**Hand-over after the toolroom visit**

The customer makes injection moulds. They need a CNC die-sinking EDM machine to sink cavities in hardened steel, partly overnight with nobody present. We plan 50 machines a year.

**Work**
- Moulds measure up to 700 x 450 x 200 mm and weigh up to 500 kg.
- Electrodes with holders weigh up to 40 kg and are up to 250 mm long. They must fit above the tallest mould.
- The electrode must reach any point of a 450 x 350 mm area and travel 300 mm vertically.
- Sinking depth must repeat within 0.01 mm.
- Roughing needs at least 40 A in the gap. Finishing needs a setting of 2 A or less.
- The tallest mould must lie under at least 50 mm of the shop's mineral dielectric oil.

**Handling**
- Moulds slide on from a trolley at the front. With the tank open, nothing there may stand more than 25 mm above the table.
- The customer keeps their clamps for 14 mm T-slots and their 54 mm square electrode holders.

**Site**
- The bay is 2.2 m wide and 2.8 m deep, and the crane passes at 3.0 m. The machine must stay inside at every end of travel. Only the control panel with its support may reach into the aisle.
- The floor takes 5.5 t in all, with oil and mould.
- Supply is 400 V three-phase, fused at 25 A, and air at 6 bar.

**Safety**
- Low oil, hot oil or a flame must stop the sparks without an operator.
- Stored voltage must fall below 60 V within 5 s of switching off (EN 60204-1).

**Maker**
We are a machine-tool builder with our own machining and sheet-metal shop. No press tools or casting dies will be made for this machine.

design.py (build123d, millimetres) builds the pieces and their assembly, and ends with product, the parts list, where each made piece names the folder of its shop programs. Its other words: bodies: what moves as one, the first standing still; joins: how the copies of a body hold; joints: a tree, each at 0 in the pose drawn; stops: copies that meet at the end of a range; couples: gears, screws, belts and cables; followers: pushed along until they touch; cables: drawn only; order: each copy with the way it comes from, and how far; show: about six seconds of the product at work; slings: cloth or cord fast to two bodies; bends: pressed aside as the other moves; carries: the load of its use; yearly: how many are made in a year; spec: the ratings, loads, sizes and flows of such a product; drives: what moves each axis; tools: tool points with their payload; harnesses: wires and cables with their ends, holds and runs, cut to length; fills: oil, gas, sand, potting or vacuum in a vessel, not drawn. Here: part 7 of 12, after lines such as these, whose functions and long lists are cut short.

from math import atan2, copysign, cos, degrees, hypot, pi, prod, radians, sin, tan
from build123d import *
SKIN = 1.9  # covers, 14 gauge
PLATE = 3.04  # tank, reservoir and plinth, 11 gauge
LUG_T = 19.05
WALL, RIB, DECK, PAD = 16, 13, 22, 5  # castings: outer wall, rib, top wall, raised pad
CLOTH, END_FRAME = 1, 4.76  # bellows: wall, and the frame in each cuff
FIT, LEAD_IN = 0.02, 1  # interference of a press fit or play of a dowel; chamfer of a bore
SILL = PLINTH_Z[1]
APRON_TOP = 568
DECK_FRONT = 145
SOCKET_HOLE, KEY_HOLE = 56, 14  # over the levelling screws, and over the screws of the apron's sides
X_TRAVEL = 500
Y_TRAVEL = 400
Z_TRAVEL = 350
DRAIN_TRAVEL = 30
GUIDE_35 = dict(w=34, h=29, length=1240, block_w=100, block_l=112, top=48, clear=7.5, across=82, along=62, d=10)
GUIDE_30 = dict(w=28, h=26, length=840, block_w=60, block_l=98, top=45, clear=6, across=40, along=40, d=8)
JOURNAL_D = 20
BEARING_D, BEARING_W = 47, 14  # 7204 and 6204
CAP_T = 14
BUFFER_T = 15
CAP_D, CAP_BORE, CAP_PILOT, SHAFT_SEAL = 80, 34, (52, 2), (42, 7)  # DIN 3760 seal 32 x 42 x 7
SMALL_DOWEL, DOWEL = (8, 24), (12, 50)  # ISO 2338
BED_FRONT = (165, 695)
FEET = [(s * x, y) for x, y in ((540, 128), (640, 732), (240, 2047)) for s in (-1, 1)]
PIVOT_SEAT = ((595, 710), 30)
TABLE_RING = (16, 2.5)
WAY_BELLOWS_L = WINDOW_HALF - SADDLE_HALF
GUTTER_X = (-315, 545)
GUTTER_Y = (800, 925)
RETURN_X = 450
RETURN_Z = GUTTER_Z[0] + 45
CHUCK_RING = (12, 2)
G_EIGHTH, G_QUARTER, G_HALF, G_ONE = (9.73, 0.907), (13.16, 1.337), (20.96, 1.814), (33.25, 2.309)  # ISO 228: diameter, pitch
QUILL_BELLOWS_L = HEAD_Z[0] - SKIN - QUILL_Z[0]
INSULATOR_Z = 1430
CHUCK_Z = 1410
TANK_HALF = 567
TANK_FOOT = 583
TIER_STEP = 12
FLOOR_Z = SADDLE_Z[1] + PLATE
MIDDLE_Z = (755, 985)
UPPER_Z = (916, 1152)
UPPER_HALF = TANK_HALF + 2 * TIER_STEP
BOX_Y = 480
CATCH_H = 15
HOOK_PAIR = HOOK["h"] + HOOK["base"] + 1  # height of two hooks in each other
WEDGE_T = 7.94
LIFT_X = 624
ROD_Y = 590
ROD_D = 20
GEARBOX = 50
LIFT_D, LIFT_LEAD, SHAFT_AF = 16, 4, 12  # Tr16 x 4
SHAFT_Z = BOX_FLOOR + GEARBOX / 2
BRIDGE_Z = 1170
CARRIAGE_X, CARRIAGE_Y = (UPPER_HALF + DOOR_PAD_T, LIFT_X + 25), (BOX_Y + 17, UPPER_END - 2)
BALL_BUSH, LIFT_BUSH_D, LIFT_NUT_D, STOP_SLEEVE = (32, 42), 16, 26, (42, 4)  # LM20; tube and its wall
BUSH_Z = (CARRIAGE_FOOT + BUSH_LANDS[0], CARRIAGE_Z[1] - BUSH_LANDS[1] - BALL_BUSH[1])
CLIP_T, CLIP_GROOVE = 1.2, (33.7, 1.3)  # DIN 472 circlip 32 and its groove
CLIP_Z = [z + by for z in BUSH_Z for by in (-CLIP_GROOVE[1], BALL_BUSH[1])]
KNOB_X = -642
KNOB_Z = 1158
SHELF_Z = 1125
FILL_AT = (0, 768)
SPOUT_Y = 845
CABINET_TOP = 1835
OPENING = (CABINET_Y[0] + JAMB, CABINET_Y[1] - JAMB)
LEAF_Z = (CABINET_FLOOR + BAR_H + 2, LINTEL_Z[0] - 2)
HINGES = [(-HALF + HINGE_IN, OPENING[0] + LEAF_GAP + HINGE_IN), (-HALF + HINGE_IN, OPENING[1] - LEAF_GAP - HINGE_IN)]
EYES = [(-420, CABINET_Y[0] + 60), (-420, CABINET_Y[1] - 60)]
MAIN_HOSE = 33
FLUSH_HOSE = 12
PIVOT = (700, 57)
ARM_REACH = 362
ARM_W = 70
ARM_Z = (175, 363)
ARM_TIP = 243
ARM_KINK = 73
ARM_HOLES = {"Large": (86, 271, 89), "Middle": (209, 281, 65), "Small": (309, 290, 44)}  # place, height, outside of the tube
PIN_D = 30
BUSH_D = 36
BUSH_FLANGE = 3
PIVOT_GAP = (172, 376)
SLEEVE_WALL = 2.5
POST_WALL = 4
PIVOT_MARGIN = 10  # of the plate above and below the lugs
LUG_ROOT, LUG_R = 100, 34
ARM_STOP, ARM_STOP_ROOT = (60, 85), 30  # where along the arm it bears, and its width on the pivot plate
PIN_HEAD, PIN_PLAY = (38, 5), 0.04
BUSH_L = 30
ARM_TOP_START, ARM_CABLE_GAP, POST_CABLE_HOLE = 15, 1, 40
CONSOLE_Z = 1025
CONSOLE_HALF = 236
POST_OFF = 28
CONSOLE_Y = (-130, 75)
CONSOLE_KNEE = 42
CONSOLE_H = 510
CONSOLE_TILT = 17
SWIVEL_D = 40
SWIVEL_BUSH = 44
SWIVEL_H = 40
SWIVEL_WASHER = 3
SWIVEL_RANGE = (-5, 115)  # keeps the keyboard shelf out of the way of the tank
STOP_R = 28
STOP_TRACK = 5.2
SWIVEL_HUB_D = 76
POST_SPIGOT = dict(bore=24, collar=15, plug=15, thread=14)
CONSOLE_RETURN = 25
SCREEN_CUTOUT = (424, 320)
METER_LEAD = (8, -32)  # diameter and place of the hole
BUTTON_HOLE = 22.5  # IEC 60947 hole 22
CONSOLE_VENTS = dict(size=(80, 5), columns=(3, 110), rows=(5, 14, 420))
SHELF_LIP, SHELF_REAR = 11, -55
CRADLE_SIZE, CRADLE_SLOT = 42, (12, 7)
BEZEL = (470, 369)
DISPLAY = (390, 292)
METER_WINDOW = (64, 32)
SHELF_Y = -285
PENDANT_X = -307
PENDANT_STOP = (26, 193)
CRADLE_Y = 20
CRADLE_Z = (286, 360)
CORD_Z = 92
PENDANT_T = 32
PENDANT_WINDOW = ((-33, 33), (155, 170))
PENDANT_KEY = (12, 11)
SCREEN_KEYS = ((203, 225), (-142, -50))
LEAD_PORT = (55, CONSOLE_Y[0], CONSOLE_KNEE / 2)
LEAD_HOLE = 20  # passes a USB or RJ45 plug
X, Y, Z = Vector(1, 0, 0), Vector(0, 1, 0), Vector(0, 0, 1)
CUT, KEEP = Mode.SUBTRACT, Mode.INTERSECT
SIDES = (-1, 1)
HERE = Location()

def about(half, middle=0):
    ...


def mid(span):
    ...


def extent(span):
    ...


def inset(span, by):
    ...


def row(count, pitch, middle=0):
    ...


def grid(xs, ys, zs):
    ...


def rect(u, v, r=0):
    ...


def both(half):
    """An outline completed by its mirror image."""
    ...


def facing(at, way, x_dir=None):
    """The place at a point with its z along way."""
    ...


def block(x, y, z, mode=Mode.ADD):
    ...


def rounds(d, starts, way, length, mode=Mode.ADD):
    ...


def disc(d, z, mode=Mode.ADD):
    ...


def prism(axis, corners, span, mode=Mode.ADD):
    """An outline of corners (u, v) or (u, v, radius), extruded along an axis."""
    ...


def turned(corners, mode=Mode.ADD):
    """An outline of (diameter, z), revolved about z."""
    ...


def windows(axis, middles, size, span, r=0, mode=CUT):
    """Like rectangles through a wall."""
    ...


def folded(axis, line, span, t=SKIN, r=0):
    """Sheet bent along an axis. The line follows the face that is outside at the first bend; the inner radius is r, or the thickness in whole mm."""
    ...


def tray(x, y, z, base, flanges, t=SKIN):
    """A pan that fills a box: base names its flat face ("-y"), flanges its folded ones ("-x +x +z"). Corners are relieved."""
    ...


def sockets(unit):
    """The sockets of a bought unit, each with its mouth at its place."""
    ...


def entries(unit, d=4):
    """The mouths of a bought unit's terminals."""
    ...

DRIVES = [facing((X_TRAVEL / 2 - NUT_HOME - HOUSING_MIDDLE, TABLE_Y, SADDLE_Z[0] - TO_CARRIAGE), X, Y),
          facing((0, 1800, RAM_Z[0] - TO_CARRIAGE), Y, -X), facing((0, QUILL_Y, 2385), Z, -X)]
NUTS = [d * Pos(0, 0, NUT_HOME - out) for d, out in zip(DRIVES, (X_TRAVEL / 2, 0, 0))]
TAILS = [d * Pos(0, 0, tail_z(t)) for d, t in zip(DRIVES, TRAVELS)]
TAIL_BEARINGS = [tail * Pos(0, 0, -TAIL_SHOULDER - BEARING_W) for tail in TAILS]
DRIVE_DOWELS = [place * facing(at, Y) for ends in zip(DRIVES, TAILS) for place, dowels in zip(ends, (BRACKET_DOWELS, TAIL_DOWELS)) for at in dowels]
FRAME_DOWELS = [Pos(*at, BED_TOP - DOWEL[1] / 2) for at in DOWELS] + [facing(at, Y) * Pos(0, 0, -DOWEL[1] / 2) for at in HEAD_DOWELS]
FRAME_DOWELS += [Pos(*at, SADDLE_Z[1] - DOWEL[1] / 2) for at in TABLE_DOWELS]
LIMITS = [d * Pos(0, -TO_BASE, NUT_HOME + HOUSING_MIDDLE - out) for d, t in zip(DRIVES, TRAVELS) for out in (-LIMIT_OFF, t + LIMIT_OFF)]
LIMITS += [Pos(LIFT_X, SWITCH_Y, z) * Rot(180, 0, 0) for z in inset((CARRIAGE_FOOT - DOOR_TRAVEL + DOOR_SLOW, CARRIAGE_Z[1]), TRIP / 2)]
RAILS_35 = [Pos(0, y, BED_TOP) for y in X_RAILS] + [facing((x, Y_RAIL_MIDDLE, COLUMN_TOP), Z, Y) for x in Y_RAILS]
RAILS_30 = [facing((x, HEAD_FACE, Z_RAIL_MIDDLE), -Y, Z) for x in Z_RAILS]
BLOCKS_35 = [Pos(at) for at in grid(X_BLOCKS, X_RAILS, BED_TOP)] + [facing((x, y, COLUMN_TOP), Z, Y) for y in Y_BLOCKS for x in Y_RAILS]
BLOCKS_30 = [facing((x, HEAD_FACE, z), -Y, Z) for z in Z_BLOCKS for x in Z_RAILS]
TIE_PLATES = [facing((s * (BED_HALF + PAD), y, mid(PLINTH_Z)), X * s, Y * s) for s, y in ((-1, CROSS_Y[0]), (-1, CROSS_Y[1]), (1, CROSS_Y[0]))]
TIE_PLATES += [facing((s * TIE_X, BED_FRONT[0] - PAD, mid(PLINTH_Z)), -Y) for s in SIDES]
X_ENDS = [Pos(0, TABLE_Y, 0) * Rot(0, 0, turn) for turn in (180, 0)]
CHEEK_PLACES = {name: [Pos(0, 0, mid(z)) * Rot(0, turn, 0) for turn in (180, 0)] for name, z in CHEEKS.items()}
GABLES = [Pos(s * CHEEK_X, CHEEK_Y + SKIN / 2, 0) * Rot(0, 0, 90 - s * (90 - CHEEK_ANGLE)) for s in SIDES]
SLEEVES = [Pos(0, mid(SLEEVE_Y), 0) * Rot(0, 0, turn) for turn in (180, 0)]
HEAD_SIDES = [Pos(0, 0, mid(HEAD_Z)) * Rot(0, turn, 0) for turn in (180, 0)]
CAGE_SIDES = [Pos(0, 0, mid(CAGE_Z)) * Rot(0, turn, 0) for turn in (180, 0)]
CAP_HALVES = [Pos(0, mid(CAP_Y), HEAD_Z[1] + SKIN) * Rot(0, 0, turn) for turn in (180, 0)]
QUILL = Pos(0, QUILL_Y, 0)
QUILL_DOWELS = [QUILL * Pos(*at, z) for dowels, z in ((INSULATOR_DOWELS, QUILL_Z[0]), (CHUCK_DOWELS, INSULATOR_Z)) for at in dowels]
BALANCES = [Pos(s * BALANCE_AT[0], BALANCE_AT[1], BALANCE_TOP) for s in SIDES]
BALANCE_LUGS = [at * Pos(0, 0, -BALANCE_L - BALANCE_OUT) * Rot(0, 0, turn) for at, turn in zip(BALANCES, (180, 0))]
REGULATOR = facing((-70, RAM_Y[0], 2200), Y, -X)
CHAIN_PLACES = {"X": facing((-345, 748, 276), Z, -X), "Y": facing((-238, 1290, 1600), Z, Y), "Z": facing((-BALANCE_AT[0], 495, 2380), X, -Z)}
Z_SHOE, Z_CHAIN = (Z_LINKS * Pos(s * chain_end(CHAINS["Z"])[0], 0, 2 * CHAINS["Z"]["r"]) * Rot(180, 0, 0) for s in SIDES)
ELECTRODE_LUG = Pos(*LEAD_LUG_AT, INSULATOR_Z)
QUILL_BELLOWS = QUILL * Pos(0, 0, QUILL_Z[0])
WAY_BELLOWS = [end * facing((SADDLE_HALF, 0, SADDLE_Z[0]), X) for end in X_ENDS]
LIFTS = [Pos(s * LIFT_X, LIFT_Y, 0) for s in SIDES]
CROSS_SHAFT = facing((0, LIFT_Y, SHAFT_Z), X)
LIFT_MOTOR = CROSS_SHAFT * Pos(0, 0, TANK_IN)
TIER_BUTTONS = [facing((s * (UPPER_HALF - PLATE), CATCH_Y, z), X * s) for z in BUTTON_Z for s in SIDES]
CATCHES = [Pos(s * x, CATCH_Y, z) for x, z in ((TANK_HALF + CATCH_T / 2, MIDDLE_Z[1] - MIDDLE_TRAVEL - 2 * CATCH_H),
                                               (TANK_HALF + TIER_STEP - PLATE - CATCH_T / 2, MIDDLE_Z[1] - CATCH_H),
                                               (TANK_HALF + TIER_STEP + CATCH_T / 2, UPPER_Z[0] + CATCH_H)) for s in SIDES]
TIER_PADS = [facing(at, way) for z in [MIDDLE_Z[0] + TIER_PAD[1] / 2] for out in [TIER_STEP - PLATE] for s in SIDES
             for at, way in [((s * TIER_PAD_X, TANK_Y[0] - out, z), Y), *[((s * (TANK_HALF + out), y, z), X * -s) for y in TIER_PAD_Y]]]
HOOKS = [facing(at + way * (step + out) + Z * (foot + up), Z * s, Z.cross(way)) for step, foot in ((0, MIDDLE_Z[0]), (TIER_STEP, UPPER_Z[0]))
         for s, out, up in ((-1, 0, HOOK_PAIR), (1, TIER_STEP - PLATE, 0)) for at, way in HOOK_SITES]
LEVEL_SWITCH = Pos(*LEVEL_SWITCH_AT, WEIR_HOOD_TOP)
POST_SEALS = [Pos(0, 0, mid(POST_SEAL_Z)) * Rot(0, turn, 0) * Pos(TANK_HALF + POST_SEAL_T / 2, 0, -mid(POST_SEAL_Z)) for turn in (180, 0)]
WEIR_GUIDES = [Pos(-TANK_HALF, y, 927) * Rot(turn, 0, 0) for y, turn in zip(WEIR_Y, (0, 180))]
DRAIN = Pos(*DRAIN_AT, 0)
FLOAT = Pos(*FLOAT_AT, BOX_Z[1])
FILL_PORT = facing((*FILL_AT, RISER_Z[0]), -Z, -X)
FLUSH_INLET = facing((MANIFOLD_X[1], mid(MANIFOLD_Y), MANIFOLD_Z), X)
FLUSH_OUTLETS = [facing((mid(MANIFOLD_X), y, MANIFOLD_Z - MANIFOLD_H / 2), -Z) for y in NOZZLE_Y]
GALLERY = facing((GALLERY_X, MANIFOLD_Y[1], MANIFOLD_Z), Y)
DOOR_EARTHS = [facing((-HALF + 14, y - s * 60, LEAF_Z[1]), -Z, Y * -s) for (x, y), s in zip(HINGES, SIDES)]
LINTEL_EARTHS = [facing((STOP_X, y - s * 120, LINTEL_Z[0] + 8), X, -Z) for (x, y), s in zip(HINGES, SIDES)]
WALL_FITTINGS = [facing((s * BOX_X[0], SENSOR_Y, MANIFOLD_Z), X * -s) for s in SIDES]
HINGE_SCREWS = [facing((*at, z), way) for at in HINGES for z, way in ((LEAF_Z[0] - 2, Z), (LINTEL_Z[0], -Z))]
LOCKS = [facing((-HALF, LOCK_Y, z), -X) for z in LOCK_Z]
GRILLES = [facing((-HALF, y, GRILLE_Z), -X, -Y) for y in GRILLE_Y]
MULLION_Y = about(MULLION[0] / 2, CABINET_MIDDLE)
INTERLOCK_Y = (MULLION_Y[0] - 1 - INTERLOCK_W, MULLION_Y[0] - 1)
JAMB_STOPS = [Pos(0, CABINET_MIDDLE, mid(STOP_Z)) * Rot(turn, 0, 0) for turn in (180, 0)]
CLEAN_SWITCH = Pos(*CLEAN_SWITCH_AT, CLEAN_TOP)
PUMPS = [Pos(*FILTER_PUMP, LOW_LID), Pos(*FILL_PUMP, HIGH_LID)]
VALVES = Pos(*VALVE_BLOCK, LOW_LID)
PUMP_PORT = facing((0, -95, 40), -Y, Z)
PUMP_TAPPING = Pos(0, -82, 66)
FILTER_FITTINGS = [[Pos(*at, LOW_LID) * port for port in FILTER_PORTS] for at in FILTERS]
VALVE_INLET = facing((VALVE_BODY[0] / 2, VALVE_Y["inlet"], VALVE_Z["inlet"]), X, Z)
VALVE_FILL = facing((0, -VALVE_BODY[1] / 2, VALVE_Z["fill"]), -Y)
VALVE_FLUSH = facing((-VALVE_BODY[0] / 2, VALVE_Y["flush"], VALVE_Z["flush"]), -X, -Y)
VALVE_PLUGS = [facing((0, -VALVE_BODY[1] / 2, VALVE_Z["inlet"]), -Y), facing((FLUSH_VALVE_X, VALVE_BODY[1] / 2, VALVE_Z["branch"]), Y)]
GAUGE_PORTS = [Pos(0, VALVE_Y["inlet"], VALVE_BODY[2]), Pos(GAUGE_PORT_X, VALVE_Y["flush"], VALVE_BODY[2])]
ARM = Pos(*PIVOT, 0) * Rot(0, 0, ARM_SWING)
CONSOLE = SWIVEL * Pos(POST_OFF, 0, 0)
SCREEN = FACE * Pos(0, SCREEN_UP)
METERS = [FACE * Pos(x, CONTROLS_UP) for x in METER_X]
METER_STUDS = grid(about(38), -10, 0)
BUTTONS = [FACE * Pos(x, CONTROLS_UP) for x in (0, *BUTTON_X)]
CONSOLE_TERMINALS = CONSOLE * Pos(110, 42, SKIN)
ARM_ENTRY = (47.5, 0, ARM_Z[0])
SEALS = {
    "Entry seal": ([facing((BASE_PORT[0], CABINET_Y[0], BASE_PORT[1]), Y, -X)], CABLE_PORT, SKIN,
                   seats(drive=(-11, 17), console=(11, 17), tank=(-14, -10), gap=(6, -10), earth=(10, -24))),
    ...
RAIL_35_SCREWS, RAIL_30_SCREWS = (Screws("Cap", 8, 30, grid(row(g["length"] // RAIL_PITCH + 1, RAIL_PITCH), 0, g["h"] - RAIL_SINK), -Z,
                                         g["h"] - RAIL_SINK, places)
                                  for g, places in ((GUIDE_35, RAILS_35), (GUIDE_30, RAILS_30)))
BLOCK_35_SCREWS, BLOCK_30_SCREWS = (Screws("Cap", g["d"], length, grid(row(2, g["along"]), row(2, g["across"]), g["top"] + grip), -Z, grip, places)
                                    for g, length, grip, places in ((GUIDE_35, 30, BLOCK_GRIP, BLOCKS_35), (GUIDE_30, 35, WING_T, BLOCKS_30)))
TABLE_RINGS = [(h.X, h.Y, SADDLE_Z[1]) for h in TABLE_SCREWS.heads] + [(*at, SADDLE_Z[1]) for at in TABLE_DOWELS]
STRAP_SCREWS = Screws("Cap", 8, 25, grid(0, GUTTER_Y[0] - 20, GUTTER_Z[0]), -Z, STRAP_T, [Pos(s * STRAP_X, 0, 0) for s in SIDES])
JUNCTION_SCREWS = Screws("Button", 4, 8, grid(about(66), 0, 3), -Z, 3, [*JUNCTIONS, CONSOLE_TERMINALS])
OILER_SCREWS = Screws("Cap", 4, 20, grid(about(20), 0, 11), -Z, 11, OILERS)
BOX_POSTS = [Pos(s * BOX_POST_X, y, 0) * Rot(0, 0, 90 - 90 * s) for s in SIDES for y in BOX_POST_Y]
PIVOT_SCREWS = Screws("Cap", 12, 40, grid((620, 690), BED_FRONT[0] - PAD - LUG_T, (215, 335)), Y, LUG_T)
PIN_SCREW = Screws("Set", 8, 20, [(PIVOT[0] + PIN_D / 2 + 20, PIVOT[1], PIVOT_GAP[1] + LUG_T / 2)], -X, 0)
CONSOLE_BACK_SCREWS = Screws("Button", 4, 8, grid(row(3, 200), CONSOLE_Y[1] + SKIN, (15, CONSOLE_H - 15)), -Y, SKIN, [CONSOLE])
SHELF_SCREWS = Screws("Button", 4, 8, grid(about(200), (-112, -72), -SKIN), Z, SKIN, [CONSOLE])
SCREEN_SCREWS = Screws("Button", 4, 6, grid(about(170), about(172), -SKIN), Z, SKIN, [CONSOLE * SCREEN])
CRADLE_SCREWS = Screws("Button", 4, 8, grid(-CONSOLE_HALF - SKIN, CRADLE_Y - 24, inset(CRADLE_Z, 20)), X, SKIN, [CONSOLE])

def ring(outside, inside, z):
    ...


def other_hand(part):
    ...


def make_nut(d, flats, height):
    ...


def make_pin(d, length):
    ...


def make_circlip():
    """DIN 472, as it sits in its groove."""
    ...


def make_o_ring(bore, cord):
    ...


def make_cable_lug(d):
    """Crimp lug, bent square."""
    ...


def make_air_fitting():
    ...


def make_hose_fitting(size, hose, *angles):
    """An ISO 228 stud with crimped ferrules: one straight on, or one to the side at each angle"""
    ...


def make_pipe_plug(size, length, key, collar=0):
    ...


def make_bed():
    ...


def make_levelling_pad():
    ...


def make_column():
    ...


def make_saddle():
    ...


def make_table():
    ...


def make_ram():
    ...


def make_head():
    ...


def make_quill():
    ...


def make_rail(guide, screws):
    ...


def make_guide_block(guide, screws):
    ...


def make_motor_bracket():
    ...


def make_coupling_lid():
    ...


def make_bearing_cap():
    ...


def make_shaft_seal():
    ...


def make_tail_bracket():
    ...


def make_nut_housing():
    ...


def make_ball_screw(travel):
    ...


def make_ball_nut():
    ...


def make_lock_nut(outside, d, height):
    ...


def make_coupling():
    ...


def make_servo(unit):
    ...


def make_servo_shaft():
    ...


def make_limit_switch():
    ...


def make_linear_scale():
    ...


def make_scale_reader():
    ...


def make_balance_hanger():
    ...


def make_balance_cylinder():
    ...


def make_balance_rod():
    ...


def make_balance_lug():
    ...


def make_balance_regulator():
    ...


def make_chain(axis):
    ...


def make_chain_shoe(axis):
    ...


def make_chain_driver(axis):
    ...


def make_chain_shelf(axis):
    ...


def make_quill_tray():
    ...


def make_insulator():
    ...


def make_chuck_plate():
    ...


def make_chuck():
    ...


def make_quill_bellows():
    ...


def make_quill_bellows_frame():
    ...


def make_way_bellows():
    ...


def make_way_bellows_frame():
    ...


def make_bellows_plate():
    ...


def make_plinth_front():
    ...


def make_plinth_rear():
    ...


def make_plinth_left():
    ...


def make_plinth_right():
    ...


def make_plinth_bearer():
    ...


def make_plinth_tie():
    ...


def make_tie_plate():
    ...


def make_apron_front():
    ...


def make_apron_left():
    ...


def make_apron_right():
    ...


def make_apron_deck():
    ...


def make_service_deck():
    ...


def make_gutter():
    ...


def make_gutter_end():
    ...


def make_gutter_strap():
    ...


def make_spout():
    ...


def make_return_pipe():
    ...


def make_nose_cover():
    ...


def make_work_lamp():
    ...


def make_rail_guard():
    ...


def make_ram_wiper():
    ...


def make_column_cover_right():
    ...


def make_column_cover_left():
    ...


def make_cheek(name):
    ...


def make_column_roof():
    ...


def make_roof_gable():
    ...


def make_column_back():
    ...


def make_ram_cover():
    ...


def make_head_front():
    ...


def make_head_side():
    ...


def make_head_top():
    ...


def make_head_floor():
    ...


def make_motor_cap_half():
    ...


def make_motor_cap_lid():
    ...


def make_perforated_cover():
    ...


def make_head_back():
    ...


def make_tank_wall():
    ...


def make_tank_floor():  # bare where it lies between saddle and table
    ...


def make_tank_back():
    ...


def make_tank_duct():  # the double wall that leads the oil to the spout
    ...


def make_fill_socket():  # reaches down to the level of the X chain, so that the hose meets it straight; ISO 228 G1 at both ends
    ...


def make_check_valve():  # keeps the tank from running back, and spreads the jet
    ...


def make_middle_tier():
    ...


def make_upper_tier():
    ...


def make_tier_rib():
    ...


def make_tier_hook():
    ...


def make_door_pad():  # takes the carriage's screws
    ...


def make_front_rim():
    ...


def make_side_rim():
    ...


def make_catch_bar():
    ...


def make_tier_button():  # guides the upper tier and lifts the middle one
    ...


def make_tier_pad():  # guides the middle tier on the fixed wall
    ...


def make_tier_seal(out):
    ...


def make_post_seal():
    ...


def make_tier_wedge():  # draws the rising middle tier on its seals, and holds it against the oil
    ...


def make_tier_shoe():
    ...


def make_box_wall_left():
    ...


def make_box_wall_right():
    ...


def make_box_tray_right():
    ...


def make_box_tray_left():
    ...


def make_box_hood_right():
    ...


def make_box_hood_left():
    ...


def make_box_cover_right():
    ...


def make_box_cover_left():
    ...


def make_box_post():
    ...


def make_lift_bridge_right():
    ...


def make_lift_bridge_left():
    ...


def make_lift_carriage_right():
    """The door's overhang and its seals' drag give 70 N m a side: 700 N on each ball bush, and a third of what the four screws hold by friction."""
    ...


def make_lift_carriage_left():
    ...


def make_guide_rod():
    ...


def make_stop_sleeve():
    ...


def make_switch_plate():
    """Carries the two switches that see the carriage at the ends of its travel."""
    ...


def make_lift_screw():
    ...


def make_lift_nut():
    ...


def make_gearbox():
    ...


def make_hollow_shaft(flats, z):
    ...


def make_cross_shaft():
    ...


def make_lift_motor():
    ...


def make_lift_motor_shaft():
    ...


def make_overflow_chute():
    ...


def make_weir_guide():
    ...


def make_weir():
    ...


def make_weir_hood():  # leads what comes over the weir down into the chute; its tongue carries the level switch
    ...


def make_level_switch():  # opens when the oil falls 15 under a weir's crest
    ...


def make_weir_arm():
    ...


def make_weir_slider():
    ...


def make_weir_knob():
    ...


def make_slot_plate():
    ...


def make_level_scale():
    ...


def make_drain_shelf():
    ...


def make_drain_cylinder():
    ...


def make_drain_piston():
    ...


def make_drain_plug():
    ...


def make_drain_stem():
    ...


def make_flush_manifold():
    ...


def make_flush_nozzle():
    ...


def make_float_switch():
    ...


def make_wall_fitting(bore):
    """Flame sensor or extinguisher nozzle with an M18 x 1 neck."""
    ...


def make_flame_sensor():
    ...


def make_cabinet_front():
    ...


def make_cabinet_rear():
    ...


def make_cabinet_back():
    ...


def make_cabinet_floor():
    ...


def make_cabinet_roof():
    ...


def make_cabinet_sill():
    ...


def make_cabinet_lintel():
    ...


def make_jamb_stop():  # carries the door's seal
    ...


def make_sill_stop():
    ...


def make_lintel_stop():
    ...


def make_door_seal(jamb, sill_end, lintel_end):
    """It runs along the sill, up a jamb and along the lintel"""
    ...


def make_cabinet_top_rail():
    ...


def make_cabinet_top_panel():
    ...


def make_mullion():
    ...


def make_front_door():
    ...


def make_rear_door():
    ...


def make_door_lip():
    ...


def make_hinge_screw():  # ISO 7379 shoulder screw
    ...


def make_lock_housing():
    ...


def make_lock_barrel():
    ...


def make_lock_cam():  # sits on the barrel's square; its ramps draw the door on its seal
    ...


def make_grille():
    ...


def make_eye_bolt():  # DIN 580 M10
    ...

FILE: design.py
def make_seal(name):
    """It is slit, so that it goes round cables that have their plugs on."""
    _, hole, t, seats = SEALS[name]
    with BuildPart() as p:
        add(make_blind_grommet(hole, t))
        for x, y, d in seats.values():
            rounds(d, [(x, y, -2)], Z, t + 5, CUT)
    return p.part


def make_oil_distributor():
    with BuildPart() as p:
        block(about(30), about(12), (0, 16))
        OILER_SCREWS.clear(sink=5)
    return p.part


def make_grommet(hole, t=SKIN, wall=4):
    with BuildPart() as p:
        turned([(hole - 2 * wall, -2), (hole + 2, -2), (hole + 3, 0), (hole, 0), (hole, t), (hole + 8, t), (hole + 8, t + 3),
                (hole - 2 * wall, t + 3)])
    return p.part


def make_blind_grommet(hole, t=SKIN):
    with BuildPart() as p:
        add(make_grommet(hole, t))
        disc(hole, (0, t + 3))
    return p.part


# Console arm
def make_pivot_plate():
    face = BED_FRONT[0] - PAD
    with BuildPart() as p:
        block((PIVOT_SEAT[0][0], PIVOT[0] + ARM_W / 2), (face - LUG_T, face), inset(PIVOT_GAP, -LUG_T - PIVOT_MARGIN))
        PIVOT_SCREWS.clear()
    return p.part


def make_pivot_lug():
    back, half = BED_FRONT[0] - PAD - LUG_T - PIVOT[1], ARM_W / 2
    with BuildPart() as p:
        prism(Z, [(half, back), (-LUG_ROOT, back), (-half, -half, LUG_R), (half, -half, LUG_R)], (0, LUG_T))
        disc(PIN_D, (0, LUG_T), CUT)
        rounds(PIN_SCREW.d, [(0, 0, LUG_T / 2)], X, half, CUT)
    return p.part


def make_arm_stop():  # keeps the console from swinging back into the way of the tank
    face, edge, top = BED_FRONT[0] - PAD - LUG_T, PIVOT[0] + ARM_W / 2, ARM_Z[1] - 1
    inner, outer = ((ARM * Pos(x, ARM_W / 2)).position for x in ARM_STOP)
    with BuildPart() as p:
        prism(Z, [(inner.X, inner.Y), (outer.X, outer.Y), (outer.X, face, ARM_STOP_ROOT), (edge - ARM_STOP_ROOT, face),
                  (edge - ARM_STOP_ROOT, face - ARM_STOP_ROOT / 2)], (top - LUG_T, top))
    return p.part


def pivot_pin_section():
    (low, top), d, (head, h) = inset(PIVOT_GAP, -LUG_T), PIN_D - PIN_PLAY, PIN_HEAD
    return [(0, low), (PIN_D - 3, low), (d, low + 3), (d, top), (head, top), (head, top + h - LEAD_IN), (head - 2 * LEAD_IN, top + h), (0, top + h)]


def make_pivot_pin():
    with BuildPart() as p:
        turned(pivot_pin_section())
    return p.part


def make_pivot_bush():
    with BuildPart() as p:
        turned([(PIN_D + 0.04, -BUSH_FLANGE), (46, -BUSH_FLANGE), (46, 0), (BUSH_D, 0), (BUSH_D, 27), (PIN_D + 0.04, 27)])
    return p.part


def arm_hub_section():
    (low, top), seat, bore = (ARM_Z[0], PIVOT_GAP[1] - BUSH_FLANGE - 0.5), BUSH_D - 2 * FIT, BUSH_D - 2
    return [(seat + LEAD_IN, low), (ARM_W - 2 * PLATE, low), (ARM_W - 2 * PLATE, top), (seat + LEAD_IN, top), (seat, top - LEAD_IN),
            (seat, top - BUSH_L), (bore, top - BUSH_L), (bore, low + BUSH_L), (seat, low + BUSH_L), (seat, low + LEAD_IN)]


def make_arm_hub():
    with BuildPart() as p:
        turned(arm_hub_section())
    return p.part


def make_arm_side():
    end = ARM_REACH + ARM_W / 2
    with BuildPart() as p:
        prism(Y, [(0, ARM_Z[0]), (ARM_KINK, ARM_Z[0]), (end, ARM_TIP, 6), (end, ARM_Z[1]), (0, ARM_Z[1])], about(PLATE / 2))
        for x, z, d in ARM_HOLES.values():
            rounds(d, [(x, -PLATE / 2, z)], Y, PLATE, CUT)
    return p.part


def make_arm_top():
    half, z = ARM_W / 2 - PLATE, (ARM_Z[1] - PLATE, ARM_Z[1])
    with BuildPart() as p:
        block((ARM_TOP_START, ARM_REACH + ARM_W / 2), about(half), z)
        disc(2 * half, z, CUT)
        rounds(POST_CABLE_HOLE, [(ARM_REACH, 0, z[0])], Z, PLATE, CUT)  # cable
    return p.part


def make_arm_bottom():
    half, end = ARM_W / 2 - PLATE, ARM_REACH + ARM_W / 2
    with BuildPart() as p:
        folded(Y, [(half + ARM_CABLE_GAP, ARM_Z[0]), (ARM_KINK, ARM_Z[0]), (end, ARM_TIP), (end, ARM_Z[1] - PLATE)], about(half), PLATE)
        rounds(LEAD_HOLE, [ARM_ENTRY], Z, PLATE, CUT)  # cables
    return p.part


def make_arm_sleeve(name):
    d = ARM_HOLES[name][2]
    return ring(d, d - 2 * SLEEVE_WALL, about(ARM_W / 2))


def make_post():
    return ring(ARM_W, ARM_W - 2 * POST_WALL, (ARM_Z[1], CONSOLE_Z - SWIVEL_WASHER - POST_SPIGOT["collar"]))


def post_spigot_section():
    seat, d, bore, top = -SWIVEL_WASHER, ARM_W - 2 * POST_WALL - 0.2, POST_SPIGOT["bore"], SWIVEL_H + POST_SPIGOT["thread"]
    collar = seat - POST_SPIGOT["collar"]
    end = collar - POST_SPIGOT["plug"]
    return [(bore, end), (d - 2 * LEAD_IN, end), (d, end + LEAD_IN), (d, collar), (ARM_W, collar), (ARM_W, seat), (SWIVEL_D, seat),
            (SWIVEL_D, top - 1.5), (SWIVEL_D - 3, top), (bore, top)]


def make_post_spigot():  # M40 x 1.5 for a KM8 nut
    with BuildPart() as p:
        turned(post_spigot_section())
        rounds(5 - FIT, [(0, STOP_R, -SWIVEL_WASHER)], -Z, 7.5, CUT)
    return p.part

def make_swivel_washer():
    with BuildPart() as p:
        add(ring(ARM_W, SWIVEL_D + 0.4, (-SWIVEL_WASHER, 0)))
        rounds(5.2, [(0, STOP_R, 0)], -Z, SWIVEL_WASHER, CUT)
    return p.part


def swivel_hub_section():
    seat = SWIVEL_BUSH - 2 * FIT
    return [(seat, SKIN), (SWIVEL_HUB_D, SKIN), (SWIVEL_HUB_D, SWIVEL_H - LEAD_IN), (SWIVEL_HUB_D - 2 * LEAD_IN, SWIVEL_H),
            (seat + LEAD_IN, SWIVEL_H), (seat, SWIVEL_H - LEAD_IN)]


def make_swivel_hub():
    with BuildPart() as p:
        turned(swivel_hub_section())
    return p.part


# Console
def console_outline():
    front, back = CONSOLE_Y
    return [(back, CONSOLE_H), (front + (CONSOLE_H - CONSOLE_KNEE) * tan(radians(CONSOLE_TILT)), CONSOLE_H), (front, CONSOLE_KNEE),
            (front, 0), (back, 0)]


def make_console_shell():
    back, wall = CONSOLE_Y[1], (-SKIN, 0)
    with BuildPart() as p:
        folded(X, [(back, CONSOLE_H - CONSOLE_RETURN), *console_outline(), (back, CONSOLE_RETURN)], about(CONSOLE_HALF - SKIN))
        with Locations(SCREEN):
            block(about(SCREEN_CUTOUT[0] / 2), about(SCREEN_CUTOUT[1] / 2), wall, CUT)
        with Locations(METERS):
            block(about(METER_WINDOW[0] / 2), about(METER_WINDOW[1] / 2), wall, CUT)
            rounds(METER_LEAD[0], [(0, METER_LEAD[1], 0)], -Z, SKIN, CUT)
            rounds(3, METER_STUDS, -Z, SKIN, CUT)
        with Locations(BUTTONS):
            disc(BUTTON_HOLE, wall, CUT)
        rounds(SWIVEL_D + 1, [(-POST_OFF, 0, 0)], Z, SKIN, CUT)
        with BuildSketch():  # the stop pin's track
            SlotArc(CenterArc((-POST_OFF, 0), STOP_R, 90 - SWIVEL_RANGE[1], extent(SWIVEL_RANGE), mode=Mode.PRIVATE), STOP_TRACK)
        extrude(amount=SKIN, mode=CUT)
        SCREEN_SCREWS.clear([SCREEN])
        CONSOLE_BACK_SCREWS.tap()
        SHELF_SCREWS.tap()
        JUNCTION_SCREWS.tap([CONSOLE.inverse() * CONSOLE_TERMINALS])
        rounds(LEAD_HOLE, [LEAD_PORT], Y, SKIN, CUT)  # keyboard and mouse leads
    return p.part


def make_console_side_right():
    with BuildPart() as p:
        prism(X, [(*c, 4) for c in console_outline()], (CONSOLE_HALF - SKIN, CONSOLE_HALF))
    return p.part


def make_console_side_left():
    with BuildPart() as p:
        add(other_hand(make_console_side_right()))
        CRADLE_SCREWS.tap()
        rounds(LEAD_HOLE, [(-CONSOLE_HALF, 0, CORD_Z)], X, SKIN, CUT)  # pendant cord
    return p.part


def make_console_back():
    y = (CONSOLE_Y[1], CONSOLE_Y[1] + SKIN)
    with BuildPart() as p:
        prism(Y, rect(about(CONSOLE_HALF - 1), (4, CONSOLE_H - 4), 3), y)
        windows(Y, [(x, z) for x in row(*CONSOLE_VENTS["columns"]) for z in row(*CONSOLE_VENTS["rows"])], CONSOLE_VENTS["size"], y, 2)
        CONSOLE_BACK_SCREWS.clear()
    return p.part


def make_keyboard_shelf():
    with BuildPart() as p:
        folded(X, [(SHELF_Y, SHELF_LIP), (SHELF_Y, -SKIN), (SHELF_REAR, -SKIN)], about(CONSOLE_HALF + 2))
        SHELF_SCREWS.clear()
    return p.part


def make_pendant_cradle():
    y = (CRADLE_Y - CRADLE_SIZE, CRADLE_Y)
    with BuildPart() as p:
        tray((PENDANT_X - CRADLE_SIZE, -CONSOLE_HALF), y, CRADLE_Z, "+y", "+x -z")
        block(about(CRADLE_SLOT[0], PENDANT_X), (y[0], CRADLE_Y - CRADLE_SLOT[1]), (CRADLE_Z[0], CRADLE_Z[0] + SKIN), CUT)
        CRADLE_SCREWS.clear()
    return p.part


def make_screen():
    with BuildPart() as p:
        prism(Z, rect(about(BEZEL[0] / 2), about(BEZEL[1] / 2), 3), (0, 8))
        block(about(210), about(158), (-42, 0))
        block(about(DISPLAY[0] / 2), about(DISPLAY[1] / 2), (4, 8), CUT)
        sockets("Screen")
        SCREEN_SCREWS.tap()
    return p.part


def make_screen_keys():
    """A self-adhesive membrane strip with five keys."""
    x, y = SCREEN_KEYS
    with BuildPart() as p:
        prism(Z, rect(x, y, 3), (8, 9))
        rounds(9, grid(mid(x), row(5, 16, mid(y)), 9), Z, 0.8)
    return p.part


def make_pendant_keys():
    """A rubber mat under the pendant's face, whose keys stand out through it."""
    keys = [(x, y) for x in row(5, 17.5) for y in row(3, 16, 113)] + [(x, y) for x in row(3, 18) for y in row(5, 16, 49)]
    with BuildPart() as p:
        prism(Z, both([(26, 9), (26, 88), (42, 88), (42, 138)]), (PENDANT_T - 4, PENDANT_T - 2.5))
        windows(Z, keys, PENDANT_KEY, (PENDANT_T - 2.5, PENDANT_T + 2), 3, Mode.ADD)
    return p.part


def make_meter():
    with BuildPart() as p:
        block(about(43), (-36, 19), (-SKIN - 3, -SKIN))
        block(about(METER_WINDOW[0] / 2 - 0.3), about(METER_WINDOW[1] / 2 - 0.3), (-SKIN, -0.8))
        rounds(48, [(0, -8, -SKIN)], -Z, 32)
        with Locations((0, -22)), PolarLocations(32, 9, 50, 80, endpoint=True):
            block(about(2.5), about(0.3), (-1.1, -0.8), CUT)
        rounds(3.4, METER_STUDS, -Z, 6, CUT)
        entries("Meter")
    return p.part


def make_stop_button():
    with BuildPart() as p:
        turned([(0, -45), (22, -45), (22, 0), (30, 0), (30, 10), (24, 10), (24, 16), (40, 16), (40, 28, 6), (0, 30)])
        entries("Stop button")
    return p.part


def make_push_button():
    with BuildPart() as p:
        prism(Z, rect(about(16), about(13), 3), (0, 5))
        prism(Z, rect(about(13), about(10), 2), (5, 9))
        disc(22, (-45, 0))
        entries("Push button")
    return p.part


def make_keyboard():
    with BuildPart() as p:
        prism(X, [(-62, 0), (62, 0), (62, 36), (-62, 14)], about(156))
        with Locations(Pos(0, 0, 25) * Rot(10, 0, 0)), GridLocations(19, 19, 16, 6):
            Box(15, 15, 10)
    return p.part


def make_mouse():
    with BuildPart() as p:
        prism(Z, rect(about(32), about(52), 28), (0, 40))
        fillet(p.faces().sort_by(Axis.Z)[-1].edges(), 22)
        rounds(18, [(-3, -24, 33)], X, 6)
    return p.part


def make_pendant():
    with BuildPart() as p:
        prism(Z, both([(31, 0, 6), (31, 66, 3), (46, 70, 3), (46, 204, 5)]), (0, PENDANT_T))
        chamfer(p.edges().group_by(Axis.Z)[0] + p.edges().group_by(Axis.Z)[-1], 2)
        block(*PENDANT_WINDOW, (PENDANT_T - 3, PENDANT_T), CUT)
        add(make_pendant_keys(), mode=CUT)
        with Locations(facing((0, 0, 17), -Y)):
            Cone(9, 5, 72, align=(Align.CENTER, Align.CENTER, Align.MIN))
        rounds(16, [(*PENDANT_STOP, PENDANT_T)], -Z, 12, CUT)
        rounds(20.1, [(0, 38, 0)], Z, 3, CUT)  # magnet
    return p.part


def make_magnet():
    with BuildPart() as p:
        disc(20, (0, 3))
    return p.part


def make_pendant_stop():
    with BuildPart() as p:
        turned([(0, -12), (16, -12), (16, 6), (29, 6), (29, 17, 4), (0, 18)])
    return p.part


def copies(piece, places):
    return [place * piece for place in places]


if __name__ == "__main__":
    assembly = Compound(children=[
        HERE * make_bed(),  # Bed-1
        *copies(make_levelling_pad(), [Pos(*at) for at in FEET]),  # Levelling pad
        *copies(make_nut(24, 36, 21.5), [Pos(*at, SILL) for at in FEET]),  # Nut M24
        HERE * make_column(),  # Column-1
        *copies(make_pin(*DOWEL), FRAME_DOWELS),  # Dowel
        *copies(make_pin(*SMALL_DOWEL), [at * Pos(0, 0, -SMALL_DOWEL[1] / 2) for at in DRIVE_DOWELS + QUILL_DOWELS]),  # Bracket dowel
        *copies(make_o_ring(*TABLE_RING), [Pos(at) * Pos(0, 0, -1) for at in TABLE_RINGS]),  # Table ring
        HERE * make_saddle(),  # Saddle-1
        HERE * make_table(),  # Table-1
        HERE * make_ram(),  # Ram-1
        HERE * make_head(),  # Head-1
        HERE * make_quill(),  # Quill-1
        *copies(make_rail(GUIDE_35, RAIL_35_SCREWS), RAILS_35),  # Rail 35
        *copies(make_guide_block(GUIDE_35, BLOCK_35_SCREWS), BLOCKS_35),  # Guide block 35
        *copies(make_rail(GUIDE_30, RAIL_30_SCREWS), RAILS_30),  # Rail 30
        *copies(make_guide_block(GUIDE_30, BLOCK_30_SCREWS), BLOCKS_30),  # Guide block 30
        *copies(make_motor_bracket(), DRIVES),  # Motor bracket
        *copies(make_bearing_cap(), DRIVES),  # Bearing cap
        *copies(make_shaft_seal(), [d * Pos(0, 0, -SHAFT_SEAL[1] - 2) for d in DRIVES]),  # Shaft seal
        *copies(make_coupling_lid(), DRIVES),  # Coupling lid
        *copies(make_tail_bracket(), TAILS),  # Tail bracket
        *copies(make_nut_housing(), NUTS),  # Nut housing
        DRIVES[0] * make_ball_screw(X_TRAVEL),  # X ball screw-1
        DRIVES[1] * make_ball_screw(Y_TRAVEL),  # Y ball screw-1
        DRIVES[2] * make_ball_screw(Z_TRAVEL),  # Z ball screw-1
        *copies(make_ball_nut(), NUTS),  # Ball nut
        *copies(ring(BEARING_D, 33.1, (0, 2 * BEARING_W)), DRIVES),  # Thrust bearing outer
        *copies(ring(33, JOURNAL_D, (0, 2 * BEARING_W)), DRIVES),  # Thrust bearing inner
        *copies(ring(BEARING_D, 29.2, (0, BEARING_W)), TAIL_BEARINGS),  # Tail bearing outer
        *copies(ring(28.6, JOURNAL_D, (0, BEARING_W)), TAIL_BEARINGS),  # Tail bearing inner
        *copies(make_lock_nut(32, JOURNAL_D, 10), [d * Pos(0, 0, 2 * BEARING_W) for d in DRIVES] + [at * Pos(0, 0, -10) for at in TAIL_BEARINGS]),  # Lock nut
        *copies(make_coupling(), DRIVES),  # Coupling
        *copies(ring(48, 34, (-BUFFER_T, 0)), [at for d, t in zip(DRIVES, TAILS) for at in (d * Pos(0, 0, -CAP_T), t * Pos(0, 0, BUFFER_T))]),  # Buffer
        *copies(make_servo("Servo motor"), DRIVES[:2]),  # Servo motor
        *copies(make_servo_shaft(), DRIVES[:2]),  # Servo shaft
        DRIVES[2] * make_servo("Brake servo motor"),  # Brake servo motor-1
        DRIVES[2] * make_servo_shaft(),  # Brake servo shaft-1
        *copies(make_limit_switch(), LIMITS),  # Limit switch
        HERE * make_linear_scale(),  # Linear scale-1
        HERE * make_scale_reader(),  # Scale reader-1
        *copies(make_balance_hanger(), BALANCES),  # Balance hanger
        *copies(make_balance_cylinder(), BALANCES),  # Balance cylinder
        *copies(make_balance_rod(), BALANCE_LUGS),  # Balance rod
        *copies(make_balance_lug(), BALANCE_LUGS),  # Balance lug
        REGULATOR * make_balance_regulator(),  # Balance regulator-1
        CHAIN_PLACES["X"] * make_chain("X"),  # X chain-1
        CHAIN_PLACES["X"] * make_chain_shoe("X"),  # X chain shoe-1
        CHAIN_PLACES["X"] * make_chain_driver("X"),  # X chain driver-1
        CHAIN_PLACES["X"] * make_chain_shelf("X"),  # X chain shelf-1
        CHAIN_PLACES["Y"] * make_chain("Y"),  # Y chain-1
        CHAIN_PLACES["Y"] * make_chain_shoe("Y"),  # Y chain shoe-1
        CHAIN_PLACES["Y"] * make_chain_driver("Y"),  # Y chain driver-1
        CHAIN_PLACES["Y"] * make_chain_shelf("Y"),  # Y chain shelf-1
        Z_CHAIN * make_chain("Z"),  # Z chain-1
        Z_SHOE * make_chain_shoe("Z"),  # Z chain shoe-1
        CHAIN_PLACES["Z"] * make_chain_driver("Z"),  # Z chain driver-1
        CHAIN_PLACES["Z"] * make_chain_shelf("Z"),  # Z chain shelf-1
        QUILL * make_quill_tray(),  # Quill tray-1
        QUILL * make_insulator(),  # Insulator-1
        QUILL * make_chuck_plate(),  # Chuck plate-1
        QUILL * make_chuck(),  # Chuck-1
        QUILL * Pos(0, 0, CHUCK_Z + 0.75) * make_o_ring(*CHUCK_RING),  # Chuck ring-1
        *copies(make_air_fitting(), [QUILL * Pos(0, 0, INSULATOR_Z), *[VALVES * at for at in GAUGE_PORTS], PUMPS[0] * PUMP_TAPPING]),  # Air fitting
        QUILL * ELECTRODE_LUG * make_cable_lug(6),  # Cable lug M6-1
        QUILL_BELLOWS * make_quill_bellows(),  # Quill bellows-1
        *copies(make_quill_bellows_frame(), [QUILL_BELLOWS * Pos(0, 0, z) for z in (0, QUILL_BELLOWS_L - END_FRAME)]),  # Quill bellows frame
        *copies(make_way_bellows(), WAY_BELLOWS),  # Way bellows
        *copies(make_way_bellows_frame(), [at * Pos(0, 0, z) for z in (0, WAY_BELLOWS_L - END_FRAME) for at in WAY_BELLOWS]),  # Way bellows frame
        *copies(make_bellows_plate(), X_ENDS),  # Bellows plate
        HERE * make_plinth_front(),  # Plinth front-1
        HERE * make_plinth_rear(),  # Plinth rear-1
        HERE * make_plinth_left(),  # Plinth left-1
        HERE * make_plinth_right(),  # Plinth right-1
        *copies(make_plinth_bearer(), TIE_PLATES[:3]),  # Plinth bearer
        *copies(make_plinth_tie(), TIE_PLATES[3:]),  # Plinth tie
        *copies(make_tie_plate(), TIE_PLATES),  # Tie plate
        HERE * make_apron_front(),  # Apron front-1
        HERE * make_apron_left(),  # Apron left-1
        HERE * make_apron_right(),  # Apron right-1
        HERE * make_apron_deck(),  # Apron deck-1
        HERE * make_service_deck(),  # Service deck-1
        *copies(make_blind_grommet(SOCKET_HOLE), [Pos(*at, APRON_TOP - SKIN * (at[1] < DECK_FRONT)) for at in FEET[:4]]),  # Levelling grommet
        HERE * make_gutter(),  # Gutter-1
        *copies(make_gutter_end(), [Pos(x, 0, 0) for x in (GUTTER_X[0] - SKIN, GUTTER_X[1])]),  # Gutter end
        *copies(make_gutter_strap(), STRAP_SCREWS.places),  # Gutter strap
        facing((0, SPOUT_Y, TANK_FOOT), -Z) * make_spout(),  # Spout-1
        facing((RETURN_X, GUTTER_Y[1], RETURN_Z), Y) * make_return_pipe(),  # Return pipe-1
        HERE * make_nose_cover(),  # Nose cover-1
        HERE * make_work_lamp(),  # Work lamp-1
        HERE * make_rail_guard(),  # Rail guard-1
        HERE * make_ram_wiper(),  # Ram wiper-1
        HERE * make_column_cover_left(),  # Column cover left-1
        HERE * make_column_cover_right(),  # Column cover right-1
        *copies(make_cheek("Lower"), CHEEK_PLACES["Lower"]),  # Lower cheek
        *copies(make_cheek("Middle"), CHEEK_PLACES["Middle"]),  # Middle cheek
        *copies(make_cheek("Upper"), CHEEK_PLACES["Upper"]),  # Upper cheek
        HERE * make_column_roof(),  # Column roof-1
        *copies(make_roof_gable(), GABLES),  # Roof gable
        HERE * make_column_back(),  # Column back-1
        *copies(make_ram_cover(), SLEEVES),  # Ram cover
        HERE * make_head_front(),  # Head front-1
        *copies(make_head_side(), HEAD_SIDES),  # Head side
        HERE * make_head_top(),  # Head top-1
        HERE * make_head_floor(),  # Head floor-1
        *copies(make_motor_cap_half(), CAP_HALVES),  # Motor cap half
        HERE * make_motor_cap_lid(),  # Motor cap lid-1
        *copies(make_perforated_cover(), CAGE_SIDES),  # Perforated cover
        HERE * make_head_back(),  # Head back-1
        HERE * make_tank_wall(),  # Tank wall-1
        HERE * make_tank_floor(),  # Tank floor-1
        HERE * make_tank_back(),  # Tank back-1
        HERE * make_tank_duct(),  # Tank duct-1
        Pos(*FILL_AT, 0) * make_fill_socket(),  # Fill socket-1
        Pos(*FILL_AT, FLOOR_Z) * make_check_valve(),  # Check valve-1
        HERE * make_middle_tier(),  # Middle tier-1
        HERE * make_upper_tier(),  # Upper tier-1
        HERE * make_tier_rib(),  # Tier rib-1
        *copies(make_tier_hook(), HOOKS),  # Tier hook
        *copies(make_door_pad(), [Pos(-UPPER_HALF - CARRIAGE_X[0], 0, 0), HERE]),  # Door pad
        Pos(0, 0, UPPER_Z[1]) * make_front_rim(),  # Front rim-1
        *copies(make_side_rim(), [Pos(s * (UPPER_HALF - 4), 0, UPPER_Z[1]) for s in SIDES]),  # Side rim
        *copies(make_catch_bar(), CATCHES),  # Catch bar
        *copies(make_tier_button(), TIER_BUTTONS),  # Tier button
        Pos(0, 0, MIDDLE_Z[0] + HOOK_PAIR + 4) * make_tier_seal(0),  # Lower seal-1
        Pos(0, 0, UPPER_Z[0] + 2 * CATCH_H) * make_tier_seal(TIER_STEP),  # Upper seal-1
        *copies(make_post_seal(), POST_SEALS),  # Post seal
        *copies(make_tier_wedge(), [Pos(s * (TANK_HALF + WEDGE_T / 2), 0, 0) for s in SIDES]),  # Tier wedge
        *copies(make_tier_shoe(), [Pos(s * (TANK_HALF + TIER_STEP - PLATE - WEDGE_T / 2), 0, 0) for s in SIDES]),  # Tier shoe
        *copies(make_tier_pad(), TIER_PADS),  # Tier pad
        HERE * make_box_wall_left(),  # Box wall left-1
        HERE * make_box_wall_right(),  # Box wall right-1
        HERE * make_box_tray_left(),  # Box tray left-1
        HERE * make_box_tray_right(),  # Box tray right-1
        HERE * make_box_hood_left(),  # Box hood left-1
        HERE * make_box_hood_right(),  # Box hood right-1
        HERE * make_box_cover_left(),  # Box cover left-1
        HERE * make_box_cover_right(),  # Box cover right-1
        *copies(make_box_post(), BOX_POSTS),  # Box post
        HERE * make_lift_bridge_left(),  # Lift bridge left-1
        HERE * make_lift_bridge_right(),  # Lift bridge right-1
        HERE * make_lift_carriage_left(),  # Lift carriage left-1
        HERE * make_lift_carriage_right(),  # Lift carriage right-1
        *copies(make_guide_rod(), LIFTS),  # Guide rod
        *copies(make_stop_sleeve(), [Pos(s * LIFT_X, ROD_Y, 0) for s in SIDES]),  # Stop sleeve
        HERE * make_switch_plate(),  # Switch plate-1
        *copies(ring(BALL_BUSH[0], ROD_D + 0.04, (0, BALL_BUSH[1])), [Pos(at) for at in grid(about(LIFT_X), ROD_Y, BUSH_Z)]),  # Linear bush
        *copies(make_circlip(), [Pos(at) * Pos(0, 0, (CLIP_GROOVE[1] - CLIP_T) / 2) for at in grid(about(LIFT_X), ROD_Y, CLIP_Z)]),  # Bush circlip
        *copies(make_lift_screw(), LIFTS),  # Lift screw
        *copies(make_lift_nut(), LIFTS),  # Lift nut
        *copies(ring(LIFT_BUSH_D + FIT, 12, (BRIDGE_Z, BRIDGE_Z + 15)), LIFTS),  # Lift bush
        *copies(make_gearbox(), LIFTS),  # Gearbox
        *copies(make_hollow_shaft(SHAFT_AF, about(GEARBOX / 2)), [CROSS_SHAFT * Pos(0, 0, s * LIFT_X) for s in SIDES]),  # Gearbox input
        *copies(make_hollow_shaft(10, (SHAFT_Z + 10.5, SHAFT_Z + 27)), LIFTS),  # Gearbox output
        CROSS_SHAFT * make_cross_shaft(),  # Cross shaft-1
        LIFT_MOTOR * make_lift_motor(),  # Lift motor-1
        LIFT_MOTOR * make_lift_motor_shaft(),  # Lift motor shaft-1
        HERE * make_overflow_chute(),  # Overflow chute-1
        *copies(make_weir_guide(), WEIR_GUIDES),  # Weir guide
        HERE * make_weir(),  # Weir-1
        HERE * make_weir_hood(),  # Weir hood-1
        *copies(make_level_switch(), [LEVEL_SWITCH, CLEAN_SWITCH]),  # Level switch
        HERE * make_weir_arm(),  # Weir arm-1
        HERE * make_weir_slider(),  # Weir slider-1
        facing((KNOB_X, BOX_Y - SKIN, KNOB_Z), -Y) * make_weir_knob(),  # Weir knob-1
        HERE * make_slot_plate(),  # Slot plate-1
        HERE * make_level_scale(),  # Level scale-1
        HERE * make_drain_shelf(),  # Drain shelf-1
        DRAIN * make_drain_cylinder(),  # Drain cylinder-1
        DRAIN * make_drain_piston(),  # Drain piston-1

        DRAIN * Pos(0, 0, SHELF_Z - DRAIN_TRAVEL) * make_drain_stem(),  # Drain stem-1
        *copies(make_nut(8, 13, 6.8), [DRAIN * Pos(0, 0, z) for z in (FLOOR_Z + 30, SHELF_Z - DRAIN_TRAVEL - 12 - 6.8)]),  # Nut M8
        DRAIN * Pos(0, 0, FLOOR_Z) * make_drain_plug(),  # Drain plug-1
        DRAIN * Pos(0, 0, FLOOR_Z) * ring(58, 36, (0, 3)),  # Drain washer-1
        HERE * make_flush_manifold(),  # Flush manifold-1
        *copies(make_flush_nozzle(), [Pos(at.position) * Rot(0, 0, turn) for at, turn in zip(FLUSH_OUTLETS, (235, 205))]),  # Flush nozzle
        *copies(make_pipe_plug(G_EIGHTH, 7, 5), [GALLERY, VALVES * VALVE_PLUGS[1]]),  # Gallery plug
        *copies(make_hose_fitting(G_QUARTER, FLUSH_HOSE, 0), [FLUSH_INLET, VALVES * VALVE_FLUSH]),  # Flush elbow
        *copies(make_hose_fitting(G_ONE, MAIN_HOSE), [VALVES * VALVE_FILL, PUMPS[1] * PUMP_PORT]),  # Hose union
        *copies(make_hose_fitting(G_ONE, MAIN_HOSE, 0), [VALVES * VALVE_INLET, PUMPS[0] * PUMP_PORT, *FILTER_FITTINGS[0], FILL_PORT]),  # Hose elbow
        *copies(make_hose_fitting(G_ONE, MAIN_HOSE, 90, 180), FILTER_FITTINGS[1]),  # Hose corner tee
        *copies(make_hose_fitting(G_ONE, MAIN_HOSE, 90, 270), FILTER_FITTINGS[2]),  # Hose tee
        FLOAT * make_float_switch(),  # Float switch-1
        WALL_FITTINGS[0] * make_wall_fitting(5),  # Fire nozzle-1
        WALL_FITTINGS[1] * make_flame_sensor(),  # Flame sensor-1
        *copies(make_nut(18, 24, 4), [at * Pos(0, 0, -PLATE - 4) for at in WALL_FITTINGS]),  # Sensor nut
        HERE * make_cabinet_front(),  # Cabinet front-1
        HERE * make_cabinet_rear(),  # Cabinet rear-1
        HERE * make_cabinet_back(),  # Cabinet back-1
        HERE * make_cabinet_floor(),  # Cabinet floor-1
        HERE * make_cabinet_roof(),  # Cabinet roof-1
        HERE * make_cabinet_sill(),  # Cabinet sill-1
        HERE * make_cabinet_lintel(),  # Cabinet lintel-1
        HERE * make_cabinet_top_rail(),  # Cabinet top rail-1
        HERE * make_cabinet_top_panel(),  # Cabinet top panel-1
        HERE * make_mullion(),  # Mullion-1
        *copies(make_jamb_stop(), JAMB_STOPS),  # Jamb stop
        HERE * make_sill_stop(),  # Sill stop-1
        HERE * make_lintel_stop(),  # Lintel stop-1
        HERE * make_door_seal(OPENING[0], MULLION_Y[0], INTERLOCK_Y[0]),  # Front door seal-1
        HERE * make_door_seal(OPENING[1], MULLION_Y[1], MULLION_Y[1]),  # Rear door seal-1
        HERE * make_front_door(),  # Front door-1
        HERE * make_rear_door(),  # Rear door-1
        HERE * make_door_lip(),  # Door lip-1
        *copies(make_pin(4, 10), DOOR_EARTHS + LINTEL_EARTHS),  # Earth stud
        *copies(make_nut(4, 7, 3.2), [at * Pos(0, 0, SKIN) for at in DOOR_EARTHS + LINTEL_EARTHS]),  # Nut M4
        *copies(make_hinge_screw(), HINGE_SCREWS),  # Hinge screw
        *copies(ring(12, 6.4, (-2, 0)), [Pos(*at, LEAF_Z[0]) for at in HINGES]),  # Hinge washer
        *copies(make_lock_housing(), LOCKS),  # Lock housing
        *copies(make_lock_barrel(), LOCKS),  # Lock barrel
        *copies(make_nut(16, 20, 4), [at * Pos(0, 0, -SKIN - 4) for at in LOCKS]),  # Lock ring
        *copies(make_lock_cam(), LOCKS),  # Lock cam
        *copies(make_grille(), GRILLES),  # Grille
        *copies(make_eye_bolt(), [Pos(*at, CABINET_TOP) for at in EYES]),  # Eye bolt
